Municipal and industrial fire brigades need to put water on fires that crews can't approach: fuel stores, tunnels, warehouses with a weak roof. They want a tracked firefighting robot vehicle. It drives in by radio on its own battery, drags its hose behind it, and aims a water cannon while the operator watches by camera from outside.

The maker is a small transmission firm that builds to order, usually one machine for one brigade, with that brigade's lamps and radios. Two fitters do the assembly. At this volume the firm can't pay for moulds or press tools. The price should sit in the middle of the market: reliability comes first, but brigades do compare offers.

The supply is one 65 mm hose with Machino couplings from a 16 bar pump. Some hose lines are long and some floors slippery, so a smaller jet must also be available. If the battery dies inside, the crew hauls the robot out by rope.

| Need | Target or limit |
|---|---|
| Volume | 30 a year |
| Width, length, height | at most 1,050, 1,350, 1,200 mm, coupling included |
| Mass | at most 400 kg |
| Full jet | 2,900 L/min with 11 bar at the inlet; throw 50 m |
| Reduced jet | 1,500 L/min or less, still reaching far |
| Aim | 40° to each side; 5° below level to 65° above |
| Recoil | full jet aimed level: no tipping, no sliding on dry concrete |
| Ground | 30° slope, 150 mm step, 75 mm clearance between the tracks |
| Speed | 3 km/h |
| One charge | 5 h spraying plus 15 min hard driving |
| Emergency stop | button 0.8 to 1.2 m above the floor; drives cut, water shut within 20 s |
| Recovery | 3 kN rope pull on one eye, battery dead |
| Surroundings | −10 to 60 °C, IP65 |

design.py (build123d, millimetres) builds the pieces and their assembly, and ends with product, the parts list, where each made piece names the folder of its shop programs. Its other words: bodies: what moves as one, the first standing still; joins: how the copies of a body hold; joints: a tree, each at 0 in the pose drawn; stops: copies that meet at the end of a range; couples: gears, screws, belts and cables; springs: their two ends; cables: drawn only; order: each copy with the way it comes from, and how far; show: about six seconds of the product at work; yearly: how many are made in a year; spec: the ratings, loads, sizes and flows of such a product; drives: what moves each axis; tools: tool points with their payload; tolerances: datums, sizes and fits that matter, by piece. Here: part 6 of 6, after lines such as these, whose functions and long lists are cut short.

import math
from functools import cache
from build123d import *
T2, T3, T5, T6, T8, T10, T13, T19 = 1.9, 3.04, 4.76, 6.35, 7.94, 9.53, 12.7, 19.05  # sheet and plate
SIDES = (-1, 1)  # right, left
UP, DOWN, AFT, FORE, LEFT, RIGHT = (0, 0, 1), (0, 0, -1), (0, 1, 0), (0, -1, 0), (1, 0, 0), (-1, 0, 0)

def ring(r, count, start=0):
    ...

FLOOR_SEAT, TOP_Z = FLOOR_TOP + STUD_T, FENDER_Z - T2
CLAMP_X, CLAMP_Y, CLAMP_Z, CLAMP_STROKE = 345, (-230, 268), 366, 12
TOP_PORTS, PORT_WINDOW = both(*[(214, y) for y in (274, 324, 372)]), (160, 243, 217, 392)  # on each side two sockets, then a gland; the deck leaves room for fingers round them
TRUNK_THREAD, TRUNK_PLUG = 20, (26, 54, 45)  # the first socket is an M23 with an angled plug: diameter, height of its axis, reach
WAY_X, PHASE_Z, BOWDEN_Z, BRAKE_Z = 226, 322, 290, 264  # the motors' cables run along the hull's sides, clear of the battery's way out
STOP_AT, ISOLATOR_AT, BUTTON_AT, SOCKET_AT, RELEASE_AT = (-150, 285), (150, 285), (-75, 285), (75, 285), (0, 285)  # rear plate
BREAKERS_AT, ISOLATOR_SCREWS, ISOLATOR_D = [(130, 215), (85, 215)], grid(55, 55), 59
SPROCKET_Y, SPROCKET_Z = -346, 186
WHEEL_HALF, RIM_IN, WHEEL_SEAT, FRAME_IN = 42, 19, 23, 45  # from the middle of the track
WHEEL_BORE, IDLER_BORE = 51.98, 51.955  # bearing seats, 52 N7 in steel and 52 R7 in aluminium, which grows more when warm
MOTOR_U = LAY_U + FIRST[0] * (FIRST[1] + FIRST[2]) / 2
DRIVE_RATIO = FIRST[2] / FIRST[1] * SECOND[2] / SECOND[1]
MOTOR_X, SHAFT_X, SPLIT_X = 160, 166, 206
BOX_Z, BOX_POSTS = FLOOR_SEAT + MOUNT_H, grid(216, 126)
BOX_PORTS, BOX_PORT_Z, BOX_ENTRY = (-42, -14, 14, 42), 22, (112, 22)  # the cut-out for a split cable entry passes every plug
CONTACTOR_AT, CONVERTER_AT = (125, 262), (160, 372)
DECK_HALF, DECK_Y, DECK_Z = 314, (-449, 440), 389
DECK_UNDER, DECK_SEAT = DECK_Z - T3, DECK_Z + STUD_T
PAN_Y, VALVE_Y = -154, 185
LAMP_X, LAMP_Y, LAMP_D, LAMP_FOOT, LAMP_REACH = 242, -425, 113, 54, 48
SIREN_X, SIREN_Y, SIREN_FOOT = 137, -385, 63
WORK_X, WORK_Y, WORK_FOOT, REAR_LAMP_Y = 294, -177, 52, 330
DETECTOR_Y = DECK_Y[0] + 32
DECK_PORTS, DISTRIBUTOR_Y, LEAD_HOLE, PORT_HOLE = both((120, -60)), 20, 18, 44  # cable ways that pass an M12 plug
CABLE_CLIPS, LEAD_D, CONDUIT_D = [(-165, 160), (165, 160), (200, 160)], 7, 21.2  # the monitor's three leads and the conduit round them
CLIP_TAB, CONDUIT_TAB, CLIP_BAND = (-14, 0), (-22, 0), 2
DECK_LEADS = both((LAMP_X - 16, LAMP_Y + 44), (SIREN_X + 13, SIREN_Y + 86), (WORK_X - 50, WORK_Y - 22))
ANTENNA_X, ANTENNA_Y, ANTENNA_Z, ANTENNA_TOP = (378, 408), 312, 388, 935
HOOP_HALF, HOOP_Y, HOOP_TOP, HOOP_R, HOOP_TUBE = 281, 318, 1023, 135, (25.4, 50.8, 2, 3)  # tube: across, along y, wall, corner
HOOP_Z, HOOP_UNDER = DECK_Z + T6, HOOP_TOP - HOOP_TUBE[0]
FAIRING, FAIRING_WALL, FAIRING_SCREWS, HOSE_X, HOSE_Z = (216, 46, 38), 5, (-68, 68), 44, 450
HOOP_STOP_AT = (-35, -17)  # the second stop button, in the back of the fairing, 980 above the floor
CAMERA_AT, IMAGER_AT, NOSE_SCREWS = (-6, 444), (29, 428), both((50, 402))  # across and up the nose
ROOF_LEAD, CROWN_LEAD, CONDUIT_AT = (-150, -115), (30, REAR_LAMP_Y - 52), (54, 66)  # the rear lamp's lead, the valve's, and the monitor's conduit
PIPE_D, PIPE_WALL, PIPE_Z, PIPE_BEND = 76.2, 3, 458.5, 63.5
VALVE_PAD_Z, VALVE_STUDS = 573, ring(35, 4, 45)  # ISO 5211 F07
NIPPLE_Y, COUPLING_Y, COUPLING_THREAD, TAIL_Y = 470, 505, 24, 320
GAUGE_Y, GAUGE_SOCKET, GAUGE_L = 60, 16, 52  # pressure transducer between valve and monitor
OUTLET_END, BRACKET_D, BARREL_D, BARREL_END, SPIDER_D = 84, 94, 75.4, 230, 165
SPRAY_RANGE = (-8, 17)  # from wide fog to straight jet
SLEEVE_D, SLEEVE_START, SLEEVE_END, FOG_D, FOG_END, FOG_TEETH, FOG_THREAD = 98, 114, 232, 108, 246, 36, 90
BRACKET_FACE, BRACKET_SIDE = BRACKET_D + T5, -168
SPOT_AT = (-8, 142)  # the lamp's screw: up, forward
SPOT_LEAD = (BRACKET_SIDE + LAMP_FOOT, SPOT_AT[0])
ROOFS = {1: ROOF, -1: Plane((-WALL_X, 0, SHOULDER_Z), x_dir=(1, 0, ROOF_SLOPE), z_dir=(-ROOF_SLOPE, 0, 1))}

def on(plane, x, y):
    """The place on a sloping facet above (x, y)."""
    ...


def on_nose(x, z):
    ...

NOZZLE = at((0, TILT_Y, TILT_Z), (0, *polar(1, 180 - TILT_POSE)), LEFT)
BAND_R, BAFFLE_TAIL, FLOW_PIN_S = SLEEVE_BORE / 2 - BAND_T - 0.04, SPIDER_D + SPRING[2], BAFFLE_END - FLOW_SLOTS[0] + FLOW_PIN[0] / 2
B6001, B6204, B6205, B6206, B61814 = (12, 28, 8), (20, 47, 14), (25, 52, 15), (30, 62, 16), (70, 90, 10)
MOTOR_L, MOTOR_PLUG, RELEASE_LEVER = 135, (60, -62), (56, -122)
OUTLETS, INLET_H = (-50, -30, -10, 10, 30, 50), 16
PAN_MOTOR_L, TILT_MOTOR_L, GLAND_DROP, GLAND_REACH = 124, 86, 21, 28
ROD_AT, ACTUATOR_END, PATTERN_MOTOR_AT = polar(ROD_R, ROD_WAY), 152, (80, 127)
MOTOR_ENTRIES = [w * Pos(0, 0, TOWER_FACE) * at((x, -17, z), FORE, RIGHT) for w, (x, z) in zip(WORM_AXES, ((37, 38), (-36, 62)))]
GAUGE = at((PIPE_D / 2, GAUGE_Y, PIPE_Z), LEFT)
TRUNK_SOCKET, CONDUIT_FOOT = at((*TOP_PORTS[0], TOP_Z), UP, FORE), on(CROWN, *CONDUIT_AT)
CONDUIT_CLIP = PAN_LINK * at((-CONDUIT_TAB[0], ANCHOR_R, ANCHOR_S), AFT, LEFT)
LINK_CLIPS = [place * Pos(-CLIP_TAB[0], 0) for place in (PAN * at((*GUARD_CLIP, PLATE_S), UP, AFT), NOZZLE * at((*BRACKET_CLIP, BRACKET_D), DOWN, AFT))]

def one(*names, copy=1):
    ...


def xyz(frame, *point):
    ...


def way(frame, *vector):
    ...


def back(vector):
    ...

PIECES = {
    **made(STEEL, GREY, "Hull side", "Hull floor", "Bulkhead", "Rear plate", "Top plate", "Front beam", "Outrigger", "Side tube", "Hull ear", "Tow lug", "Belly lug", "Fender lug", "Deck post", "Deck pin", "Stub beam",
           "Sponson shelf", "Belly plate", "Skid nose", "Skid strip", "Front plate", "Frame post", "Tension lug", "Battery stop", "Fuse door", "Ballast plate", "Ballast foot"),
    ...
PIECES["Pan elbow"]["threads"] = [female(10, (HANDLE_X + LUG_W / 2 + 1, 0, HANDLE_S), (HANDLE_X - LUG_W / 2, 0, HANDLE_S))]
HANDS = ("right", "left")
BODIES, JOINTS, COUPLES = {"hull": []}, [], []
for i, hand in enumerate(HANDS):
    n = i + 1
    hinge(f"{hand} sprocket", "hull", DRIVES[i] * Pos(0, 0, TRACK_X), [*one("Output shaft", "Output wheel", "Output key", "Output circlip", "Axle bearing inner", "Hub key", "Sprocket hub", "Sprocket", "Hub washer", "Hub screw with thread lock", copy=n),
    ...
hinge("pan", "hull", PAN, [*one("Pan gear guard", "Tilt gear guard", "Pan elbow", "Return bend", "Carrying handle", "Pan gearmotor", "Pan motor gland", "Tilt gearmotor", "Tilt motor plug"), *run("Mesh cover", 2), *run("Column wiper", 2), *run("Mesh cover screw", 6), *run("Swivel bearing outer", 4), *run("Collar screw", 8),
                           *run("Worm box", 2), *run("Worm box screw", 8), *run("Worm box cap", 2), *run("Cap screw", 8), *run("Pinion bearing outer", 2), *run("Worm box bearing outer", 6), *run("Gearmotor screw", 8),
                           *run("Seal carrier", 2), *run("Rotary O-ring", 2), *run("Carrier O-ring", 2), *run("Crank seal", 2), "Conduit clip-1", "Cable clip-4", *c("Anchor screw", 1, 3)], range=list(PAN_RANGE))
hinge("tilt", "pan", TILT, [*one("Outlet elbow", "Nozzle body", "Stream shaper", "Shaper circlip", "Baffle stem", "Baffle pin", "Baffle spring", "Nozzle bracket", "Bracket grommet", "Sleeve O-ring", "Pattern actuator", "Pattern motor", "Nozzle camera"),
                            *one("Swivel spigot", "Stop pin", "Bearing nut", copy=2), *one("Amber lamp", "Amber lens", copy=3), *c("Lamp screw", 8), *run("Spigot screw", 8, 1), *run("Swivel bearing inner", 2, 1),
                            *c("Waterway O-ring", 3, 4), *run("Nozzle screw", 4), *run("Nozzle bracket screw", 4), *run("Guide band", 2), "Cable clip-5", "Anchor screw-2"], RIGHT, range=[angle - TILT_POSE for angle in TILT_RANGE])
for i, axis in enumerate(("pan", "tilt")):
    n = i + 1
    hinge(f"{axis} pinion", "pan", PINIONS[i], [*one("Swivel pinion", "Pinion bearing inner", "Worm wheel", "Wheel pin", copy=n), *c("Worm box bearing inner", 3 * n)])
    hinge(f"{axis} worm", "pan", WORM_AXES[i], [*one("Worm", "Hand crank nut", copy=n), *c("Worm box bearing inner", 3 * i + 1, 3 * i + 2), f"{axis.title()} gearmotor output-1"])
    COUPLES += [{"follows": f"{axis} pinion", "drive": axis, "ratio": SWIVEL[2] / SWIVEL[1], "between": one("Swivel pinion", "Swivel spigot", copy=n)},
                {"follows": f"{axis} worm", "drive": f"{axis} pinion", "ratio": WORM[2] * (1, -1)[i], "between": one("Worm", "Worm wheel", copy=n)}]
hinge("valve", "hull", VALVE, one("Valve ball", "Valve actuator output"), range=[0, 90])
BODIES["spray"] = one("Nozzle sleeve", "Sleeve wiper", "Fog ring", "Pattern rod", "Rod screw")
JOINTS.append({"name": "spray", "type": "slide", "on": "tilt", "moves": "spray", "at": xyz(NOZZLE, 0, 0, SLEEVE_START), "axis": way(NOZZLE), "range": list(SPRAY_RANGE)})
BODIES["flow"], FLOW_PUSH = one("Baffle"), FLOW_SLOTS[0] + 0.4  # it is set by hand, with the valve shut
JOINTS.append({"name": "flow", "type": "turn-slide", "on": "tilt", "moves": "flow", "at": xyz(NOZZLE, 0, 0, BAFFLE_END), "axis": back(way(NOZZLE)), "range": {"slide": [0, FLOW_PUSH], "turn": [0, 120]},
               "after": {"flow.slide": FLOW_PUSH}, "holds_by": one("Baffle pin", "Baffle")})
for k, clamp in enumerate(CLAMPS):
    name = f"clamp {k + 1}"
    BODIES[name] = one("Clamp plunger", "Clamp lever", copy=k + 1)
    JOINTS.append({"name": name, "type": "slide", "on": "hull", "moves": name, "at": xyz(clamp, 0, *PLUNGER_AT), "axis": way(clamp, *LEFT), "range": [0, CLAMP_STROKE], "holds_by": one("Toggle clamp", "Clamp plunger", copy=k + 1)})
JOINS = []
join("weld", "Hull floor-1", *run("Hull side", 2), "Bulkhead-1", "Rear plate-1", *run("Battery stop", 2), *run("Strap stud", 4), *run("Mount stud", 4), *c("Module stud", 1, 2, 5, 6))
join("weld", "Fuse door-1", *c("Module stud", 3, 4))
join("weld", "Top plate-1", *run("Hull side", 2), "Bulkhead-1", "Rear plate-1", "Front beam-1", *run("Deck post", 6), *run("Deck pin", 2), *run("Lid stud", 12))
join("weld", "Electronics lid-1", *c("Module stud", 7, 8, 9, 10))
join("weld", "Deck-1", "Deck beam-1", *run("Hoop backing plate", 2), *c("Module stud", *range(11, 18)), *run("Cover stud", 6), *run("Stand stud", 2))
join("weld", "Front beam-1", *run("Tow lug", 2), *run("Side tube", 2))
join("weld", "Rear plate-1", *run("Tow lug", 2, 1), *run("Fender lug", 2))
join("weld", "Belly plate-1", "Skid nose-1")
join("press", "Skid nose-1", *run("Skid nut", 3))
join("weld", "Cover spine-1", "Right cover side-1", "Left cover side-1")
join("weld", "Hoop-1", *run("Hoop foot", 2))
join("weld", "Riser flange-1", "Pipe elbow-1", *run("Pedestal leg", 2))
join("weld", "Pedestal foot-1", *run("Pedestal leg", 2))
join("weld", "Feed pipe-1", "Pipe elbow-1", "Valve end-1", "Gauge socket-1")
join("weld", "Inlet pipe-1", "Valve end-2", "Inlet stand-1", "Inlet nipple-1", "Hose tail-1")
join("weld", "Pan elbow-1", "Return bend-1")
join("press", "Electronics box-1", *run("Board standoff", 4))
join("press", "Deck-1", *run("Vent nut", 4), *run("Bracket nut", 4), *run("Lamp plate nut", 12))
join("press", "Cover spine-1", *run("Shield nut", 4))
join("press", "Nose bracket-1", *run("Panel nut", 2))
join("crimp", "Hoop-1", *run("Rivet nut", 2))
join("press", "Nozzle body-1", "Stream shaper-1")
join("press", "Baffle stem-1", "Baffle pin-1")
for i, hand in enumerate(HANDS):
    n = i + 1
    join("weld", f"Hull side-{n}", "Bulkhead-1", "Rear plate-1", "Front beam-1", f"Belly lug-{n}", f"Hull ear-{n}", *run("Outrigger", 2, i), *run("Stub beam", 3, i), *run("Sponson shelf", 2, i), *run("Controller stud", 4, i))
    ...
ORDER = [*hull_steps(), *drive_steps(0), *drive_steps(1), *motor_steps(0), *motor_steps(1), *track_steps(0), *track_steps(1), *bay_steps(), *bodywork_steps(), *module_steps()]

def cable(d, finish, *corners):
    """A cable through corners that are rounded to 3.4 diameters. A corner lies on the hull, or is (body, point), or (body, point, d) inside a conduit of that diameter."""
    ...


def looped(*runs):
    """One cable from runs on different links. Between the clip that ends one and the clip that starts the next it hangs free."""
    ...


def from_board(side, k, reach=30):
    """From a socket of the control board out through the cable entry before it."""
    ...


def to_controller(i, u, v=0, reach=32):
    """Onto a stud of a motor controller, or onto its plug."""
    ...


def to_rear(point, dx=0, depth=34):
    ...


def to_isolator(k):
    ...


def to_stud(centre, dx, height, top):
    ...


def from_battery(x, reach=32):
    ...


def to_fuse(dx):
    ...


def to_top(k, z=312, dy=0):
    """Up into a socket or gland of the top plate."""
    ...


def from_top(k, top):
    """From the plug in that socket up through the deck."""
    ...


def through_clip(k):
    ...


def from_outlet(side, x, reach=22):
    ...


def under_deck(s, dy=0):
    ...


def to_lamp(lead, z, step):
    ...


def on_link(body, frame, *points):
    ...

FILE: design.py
def up_conduit(dx=0, dy=0, start=-40):
    """Through the fitting in the cover, to where the conduit begins its arch."""
    return [xyz(CONDUIT_FOOT, dx, dy, z) for z in (start, CONDUIT_RISE)]


def down_conduit(dx=0, dy=0, end=45):
    """From the arch down through the clip on the pan elbow."""
    return on_link("pan", CONDUIT_CLIP, *[(dx, y, CONDUIT_D / 2 + CLIP_BAND - dy) for y in (-6, end)])


def in_clip(body, k, *along):
    return on_link(body, LINK_CLIPS[k], *[(0, y, LEAD_D / 2 + CLIP_BAND) for y in along])


def up_hoop(s):
    """Into a leg of the hoop and along it to the fairing."""
    arc = [(s * (HOOP_HALF - HOOP_R + u), HOOP_Y, HOOP_TOP - HOOP_TUBE[0] / 2 - HOOP_R + v) for u, v in ring(HOOP_R + 2, 24)[:7]]
    return [(s * 225, HOOP_Y, HOSE_Z - 30), (s * (HOOP_HALF + 2), HOOP_Y, HOSE_Z + 10), *arc, (s * (HOSE_X + 14), HOOP_Y, HOOP_UNDER + 14)]


LEAD, LIVE = "black rubber", "#b3161c rubber"
HERE, CONDUIT_RISE, CORES = Location(), 110, ring(4.1, 3, 180)
# Supply rails
#   48 V, 125 A: battery, fuse, isolator switch, contactor, then both motor controllers (30 A rated, 80 A peak each), in 16 mm2 single cores. The fuse's leads let its door come out.
#   48 V, 25 A, twice: from the isolator through a breaker to the converter, and from the charging socket through another to the battery. Both are reset at the rear plate.
#   24 V, 30 A: the converter, into J1 of the control board, which fuses it at 25 A. The loads take 15 A, and 20 A with all four motors at their limits.
#     Each branch that leaves the hull has an electronic breaker of 3 A, which opens on a short within 0.15 ms: the rail stays up, and with it relay, controller and radio.
#   5 V and 3.3 V, 1 A: made on the board, for its controller and CAN; the encoders and the valve's potentiometer have 5 V behind a limiting switch of 0.5 A.
# Loads and inputs
#   Track motors: three phases of 6 mm2 in one cable from their controller; brake and encoder in a second one. The controllers take CAN from J5.
#     With the robot dead, the handle on the rear plate pulls both brakes open by Bowden cables, and it can be towed.
#   Stop loop, on J2: the rear stop button, the one on the hoop and the contact of the brake release, in series, hold the board's self-holding relay; the buttons' second contacts open the contactor's coil.
#     The track drives are cut and their brakes fall, the bridges of pan, tilt and spray sleep, and gates drive the valve shut whatever the controller says. Without 24 V its actuator shuts it from a reserve of its own.
#     Only the power button, on J2 too, sets the relay again, and not while the brakes are released.
#   The console's stop, or a lost radio link, does the same from afar through the receiver's safety relay on J6, for as long as it lasts.
#   Pan motor and encoder: J7. Tilt motor and encoder: J3. The encoders speak SSI over RS-422, in twisted pairs with a screen of their own inside the motor's cable.
#   Pattern actuator, nozzle lamp and nozzle camera: J4, with their terminals in the camera's case.
#   Valve actuator with its potentiometer, pressure transducer, lamps, sirens, nose camera, thermal imager and gas detector: J8, by a trunk of 19 cores to the distribution box.
#   Radio receiver and video terminal: J6, both on the CAN bus, whose far ends are the terminal and the left motor controller. The inclinometer is on the board.
#   The cables from J3, J4, J7 and J8 part at the four sockets in the top plate. The antenna leads and the hoop's stop lead pass its two glands, which have twin inserts, and part above them.
CABLES = [
    cable(8, LIVE, *from_battery(70), (132, 310, 230), *to_fuse(-25)),
    cable(8, LIVE, *to_fuse(25)[::-1], *to_isolator(1)),
    cable(8, LIVE, *to_isolator(0)[::-1], *to_stud(CONTACTOR_AT, -13, 72, 285)),
    cable(8, LIVE, *to_stud(CONTACTOR_AT, 13, 72, 205)[::-1], (150, 296, 240), to_controller(1, -24)[1]),
    cable(8, LIVE, *to_stud(CONTACTOR_AT, 13, 72, 245)[::-1], *to_controller(0, -24, reach=60)),
    *[cable(8, LEAD, *from_battery(-70, 34 + 4 * i), *to_controller(i, -48)) for i in (0, 1)],
    cable(4, LIVE, *to_isolator(0)[::-1], *to_rear(BREAKERS_AT[0], 7)),
    cable(4, LIVE, *to_rear(BREAKERS_AT[0], -7)[::-1], *to_stud(CONVERTER_AT, -4, 45, 215)),
    cable(4, LEAD, *to_controller(1, -48)[::-1], *to_stud(CONVERTER_AT, 12, 45, 215)),
    cable(4, LEAD, *from_battery(6), (40, 330, 300), *to_rear(SOCKET_AT, 3)),
    cable(4, LIVE, *from_battery(-6), (72, 300, 268), *to_rear(BREAKERS_AT[1], -7)),
    cable(4, LIVE, *to_rear(BREAKERS_AT[1], 7)[::-1], *to_rear(SOCKET_AT, -3)),
    cable(7, LIVE, *from_board(1, 3, 33)),
    cable(5, LEAD, *from_board(1, 0, 18), (86, 280, 300), *to_rear(STOP_AT)),
    cable(4, LEAD, *from_board(1, 0, 14)[:2], (CONTACTOR_AT[0] - 18, 280, BOX_Z + BOX_PORT_Z)),
    cable(4, LEAD, *from_board(1, 0, 16), (90, 280, 290), *to_rear(BUTTON_AT)),
    cable(4, LEAD, *from_board(1, 0, 20), (94, 280, 280), *to_rear((RELEASE_AT[0], RELEASE_AT[1] - 5))),
    cable(5, LEAD, *from_board(1, 0, 18), (82, 280, 312), *to_top(2, dy=-2.2)[:1], (TOP_PORTS[2][0], TOP_PORTS[2][1] - 2.2, 420), *up_hoop(-1), (HOOP_STOP_AT[0] - 2, HOOP_Y + 5, HOOP_UNDER - 11)),
    cable(5, LEAD, *from_board(-1, 0, 22), (-196, 280, 178), (-196, 228, 178), (-170, 228, 271), *to_controller(0, -20, 31)),
    cable(5, LEAD, *to_controller(0, 0, 31)[::-1], (110, 320, 271), *to_controller(1, 0, 31, 50)),
    cable(6, LEAD, *from_board(-1, 1, 24), (-192, 318, 204), (-156, 322, 204)),
    cable(5, LEAD, (-115, 300, 219), (-115, 300, 254), (67, 322, 254), (67, 322, 205), (45, 322, 205)),
]
for i, s in enumerate(SIDES):
    motor_y, wall = SPROCKET_Y + MOTOR_U + MOTOR_PLUG[0] - 4, s * WAY_X
    bowden = [(s * 4, 380, RELEASE_AT[1]), (wall, 215, BOWDEN_Z), (wall, motor_y - 12, BOWDEN_Z), (s * (MOTOR_X + RELEASE_LEVER[1]), motor_y, BOWDEN_Z)]
    CABLES += [
        cable(14, "#e06a10 rubber", *to_controller(i, 24, reach=53)[::-1], (s * 150, 262, PHASE_Z), (wall, 215, PHASE_Z), (wall, motor_y - 20, PHASE_Z), (s * 100, motor_y - 22, PHASE_Z), (s * 104, motor_y - 4, SPROCKET_Z + 20)),
        cable(5, LEAD, to_rear(RELEASE_AT, s * 4)[1], *[("hull", p, 12) for p in bowden], (*bowden[-1][:2], SPROCKET_Z + 6)),  # Bowden cable of the brake release
        cable(6, LEAD, *to_controller(i, 20, 31)[::-1], (s * 169, 262, BRAKE_Z), (wall, 218, BRAKE_Z), (wall, motor_y + 8, BRAKE_Z), (s * 86, motor_y + 4, BRAKE_Z), (s * 86, motor_y, SPROCKET_Z + 20)),
        cable(5, LEAD, *from_outlet(-1, s * 50, 14), *under_deck(s, 6), *to_lamp(DECK_LEADS[3 * i], DECK_Z + T3 + LAMP_FOOT, (0, -22))),
        cable(5, LEAD, *from_outlet(-1, s * 30, 24), *under_deck(s, -6), *to_lamp(DECK_LEADS[3 * i + 1], DECK_Z + T3 + SIREN_FOOT, (0, -22))),
        cable(5, LEAD, *from_outlet(1, s * 50), (s * 95, 79, DECK_Z + 13), (s * 95, -10, DECK_Z + 13), *under_deck(s, 4)[:1], (s * 130, -74, DECK_Z - 21), *to_lamp(DECK_LEADS[3 * i + 2], DECK_Z + T3 + WORK_FOOT + 6, (s * 22, 0))),
        cable(5, LEAD, *from_outlet(-1, s * 10, 200), *[xyz(on_nose(*(CAMERA_AT, IMAGER_AT)[i]), 0, 0, z) for z in (-70, -48)]),
    ]
TRUNK_Z, INLET_Z = TOP_Z + TRUNK_PLUG[1], DECK_SEAT + 24 + INLET_H

CABLES += [
    cable(11, LEAD, *from_board(-1, 3, 44), (-222, 442, 141), (-188, 442, 300), *to_top(0, 300)),
    cable(11, LEAD, xyz(TRUNK_SOCKET, TRUNK_PLUG[2], 0, TRUNK_PLUG[1]), (TOP_PORTS[0][0], 120, TRUNK_Z), (-190, DISTRIBUTOR_Y, INLET_Z), (OUTLETS[0] - TRUNK_PLUG[2], DISTRIBUTOR_Y, INLET_Z)),
    cable(5, LEAD, *from_outlet(1, 10, 30), (105, 87, DECK_Z + 13), (105, -10, DECK_Z + 13), *under_deck(1)[:1], (130, -74, DECK_Z - 21), (140, -240, 368), (20, -350, 368), (20, DETECTOR_Y + 22, 368)),
    cable(5, LIVE, *from_outlet(1, -30, 40), (-165, 97, 402), (-165, -105, 402), *[xyz(on(ROOFS[-1], *ROOF_LEAD), 0, 0, z) for z in (-45, 54)], (-105, 40, 556), (-72, 150, 560), (-72, 255, 590), (-30, REAR_LAMP_Y - 50, 612), (-30, REAR_LAMP_Y - 28, 612)),
    cable(6, LEAD, *from_outlet(1, 30), (100, 110, 402), (100, 278, 440), (*CROWN_LEAD, 515), (*CROWN_LEAD, VALVE_PAD_Z + 62), (30, VALVE_Y + 66, VALVE_PAD_Z + 62)),
    cable(5, LEAD, *[xyz(GAUGE, 0, 0, GAUGE_SOCKET + GAUGE_L + z) for z in (0, 24)], (125, DISTRIBUTOR_Y, PIPE_Z), (OUTLETS[-1], DISTRIBUTOR_Y, PIPE_Z), (OUTLETS[-1], DISTRIBUTOR_Y, DECK_SEAT + 34)),
    # To the monitor. The three leads cross the pan axis in one arch of conduit, 330 long, between a fitting in the cover and a clip on the elbow that are 176 to 206 apart.
    # The nozzle's lead crosses the tilt axis between a clip on the pan guard and one on the nozzle's bracket, which lie either side of it.
    cable(LEAD_D, LEAD, *from_board(-1, 2, 58), (-236, 430, 141), (-226, 430, 316), *to_top(1, 316)),
    cable(LEAD_D, LEAD, *from_board(1, 1, 28), (100, 304, 312), *to_top(3)),
    cable(LEAD_D, LEAD, *from_board(1, 2, 26), (98, 336, 312), *to_top(4)),
    looped(cable(LEAD_D, LEAD, *from_top(1, 432), (-172, 270, 432), *through_clip(0), (-110, 72, 460), (-45, 66, 504), *up_conduit(*CORES[0], -36)),
           cable(LEAD_D, LEAD, *down_conduit(*CORES[0]), *on_link("pan", HERE, (-60, -58, 580)), *on_link("pan", MOTOR_ENTRIES[0], *[(GLAND_REACH + x, 0, GLAND_DROP) for x in (30, 0)]))),
    looped(cable(LEAD_D, LEAD, *from_top(3, 420), *through_clip(1), (120, 80, 470), *up_conduit(*CORES[1], -46)),
           cable(LEAD_D, LEAD, *down_conduit(*CORES[1]), *on_link("pan", HERE, (78, -122, 602), (72, -201, 602), (72, -201, 764), (72, -255, 764), (99, -255, 764)))),
    looped(cable(LEAD_D, LEAD, *from_top(4, 432), (206, 265, 432), *through_clip(2), (125, 90, 478), *up_conduit(*CORES[2], -46)),
           cable(LEAD_D, LEAD, *down_conduit(*CORES[2], 50), *on_link("pan", HERE, (64, -122, 594), (62, -188, 594)), *in_clip("pan", 0, 30, -6)),
           cable(LEAD_D, LEAD, *in_clip("tilt", 1, 6, -32), *on_link("tilt", NOZZLE, (-150, 108, 58), (-150, 108, BRACKET_FACE)))),
    looped(cable(CONDUIT_D, "black plastic", *up_conduit(start=8)), cable(CONDUIT_D, "black plastic", *down_conduit(end=16))),
    cable(5, LIVE, *on_link("tilt", NOZZLE, (-120, 108, BRACKET_FACE), (-120, 108, 62), (*SPOT_LEAD, 62), (*SPOT_LEAD, SPOT_AT[1] - 22))),
    cable(5, LEAD, *on_link("tilt", NOZZLE, (-76, *PATTERN_MOTOR_AT), (-68, *PATTERN_MOTOR_AT))),
    # antenna leads
    cable(4, LEAD, (-135, 376, 205), (-135, 400, 205), (-160, 400, 305), *to_top(2, 305, 2.4)[:1], (TOP_PORTS[2][0], TOP_PORTS[2][1] + 2.4, 410), (-288, 374, 410), (-288, 425, 402), (-378, 425, 396), (-378, ANTENNA_Y + 11, 396)),
    *[cable(4, LEAD, (x, 390, 209), (x, 412, 209), (110, 385, 322), *to_top(5, 322, dy)[:1], (TOP_PORTS[5][0], TOP_PORTS[5][1] + dy, 410), (288 - dy, 374 + dy, 410), (288 - dy, 425 + dy, 402), (to, 425 + dy, 396), (to, ANTENNA_Y + 11, 396))
      for x, dy, to in ((14, -2.2, ANTENNA_X[0]), (-36, 2.2, ANTENNA_X[1]))],
    # the sprinkler's hose, from ahead of the valve up inside the hoop
    cable(6, "#2a5fb0 plastic", (PIPE_D / 2 + 28, TAIL_Y, PIPE_Z), (130, HOOP_Y, PIPE_Z), *up_hoop(1), (HOSE_X - 14, HOOP_Y, HOOP_UNDER - 16), (20, HOOP_Y, HOOP_UNDER - 16)),
]

product = {
    "name": "Tracked firefighting robot",
    "yearly": 30,
    "pieces": PIECES,
    "bodies": BODIES,
    "joins": JOINS,
    "joints": JOINTS,
    "couples": COUPLES,
    "stops": [{"joint": "spray", "at": end, "between": one("Pattern rod", "Pattern actuator")} for end in SPRAY_RANGE]
             + [{"joint": f"clamp {n}", "at": end, "between": one("Clamp plunger", "Toggle clamp", copy=n)} for n in (1, 2, 3, 4) for end in (0, CLAMP_STROKE)],
    # Only the track motors have brakes. The other four drives are held by their self-locking worms and screws
    # The peaks of pan and tilt are what the current limits of the board's bridges allow.
    "drives": [*[{"joint": f"{hand} sprocket", "by": one("Drive motor", "Drive rotor", copy=i + 1), "rated": 88, "peak": 220, "speed": round(3000 * 6 / DRIVE_RATIO), "brake": True} for i, hand in enumerate(HANDS)],
               {"joint": "pan", "by": one("Pan gearmotor", "Pan gearmotor output"), "rated": 55, "peak": 90, "speed": 24, "brake": True},
               {"joint": "tilt", "by": one("Tilt gearmotor", "Tilt gearmotor output"), "rated": 75, "peak": 110, "speed": 10, "brake": True},
               {"joint": "spray", "by": one("Pattern actuator", "Pattern rod"), "rated": 500, "peak": 700, "speed": 5, "brake": True},
               {"joint": "valve", "by": one("Valve actuator", "Valve actuator output"), "rated": 90, "peak": 120, "speed": 6, "brake": True}],
    "springs": [{"copy": "Baffle spring-1", "from": ["tilt", xyz(NOZZLE, 0, 0, SPIDER_D)], "to": ["flow", xyz(NOZZLE, 0, 0, BAFFLE_TAIL)]}],
    "tools": [{"on": "Baffle stem-1", "at": xyz(NOZZLE, 0, 0, FOG_END), "payload_kg": 2}],  # the water that stands in the monitor
    "tolerances": {"together": [["Inner gear case", "Outer gear case"]],
                   **{wheel: {"features": [{"at": [bore / 2, 0, s * (WHEEL_SEAT + B6205[2] / 2)], "size": "JS7"} for s in SIDES]} for wheel, bore in (("Road wheel", WHEEL_BORE), ("Idler", IDLER_BORE))}},
    "cables": CABLES,
    "order": ORDER,
    "show": [{"move": {"right sprocket": 360, "left sprocket": 360}, "seconds": 1.5}, {"move": {"pan": -35, "tilt": 40, "valve": 90}, "seconds": 1.2}, {"move": {"valve": 0, "spray": SPRAY_RANGE[1]}, "light": True, "seconds": 1},
             {"move": {"pan": 35, "tilt": -10, "spray": SPRAY_RANGE[0]}, "seconds": 1.5}, {"move": {"pan": 0, "tilt": 0, "spray": 0}, "seconds": 1}],
    # The controller works recoil, tipping moment and the grip needed out from the setting given at the console, transducer, tilt encoder and inclinometer. It opens the valve, whose angle it reads,
    # and lowers the nozzle only as far as 80% of the tipping moment and the floor's grip allow. It also throttles the valve to hold 8 bar at the nozzle.
    "spec": {"size": [937, 1194, 1079], "grams": 360000, "volts": 48, "watts": 2300, "ip": 65, "use": "vehicle, outdoor, wet", "celsius": [-10, 60],
             "mates": [["Inlet nipple-1", "G2 1/2"]],
             "flows": [{"of": "water", "bar": 11, "in": [0, COUPLING_Y + 140, PIPE_Z], "out": xyz(NOZZLE, 0, 33, BARREL_END + 1), "open": {"valve": 0}, "shut": {"valve": 90}, "bore": 55}],
             "loads": [{"on": "Nozzle body-1", "newtons": 1900, "way": back(way(NOZZLE)), "at": xyz(NOZZLE, 0, 0, BARREL_END)}, {"in": "Feed pipe-1", "bar": 16}, {"in": "Pan elbow-1", "bar": 16},
                       {"on": "Tow lug-1", "newtons": 3000, "way": list(FORE)}]},
}
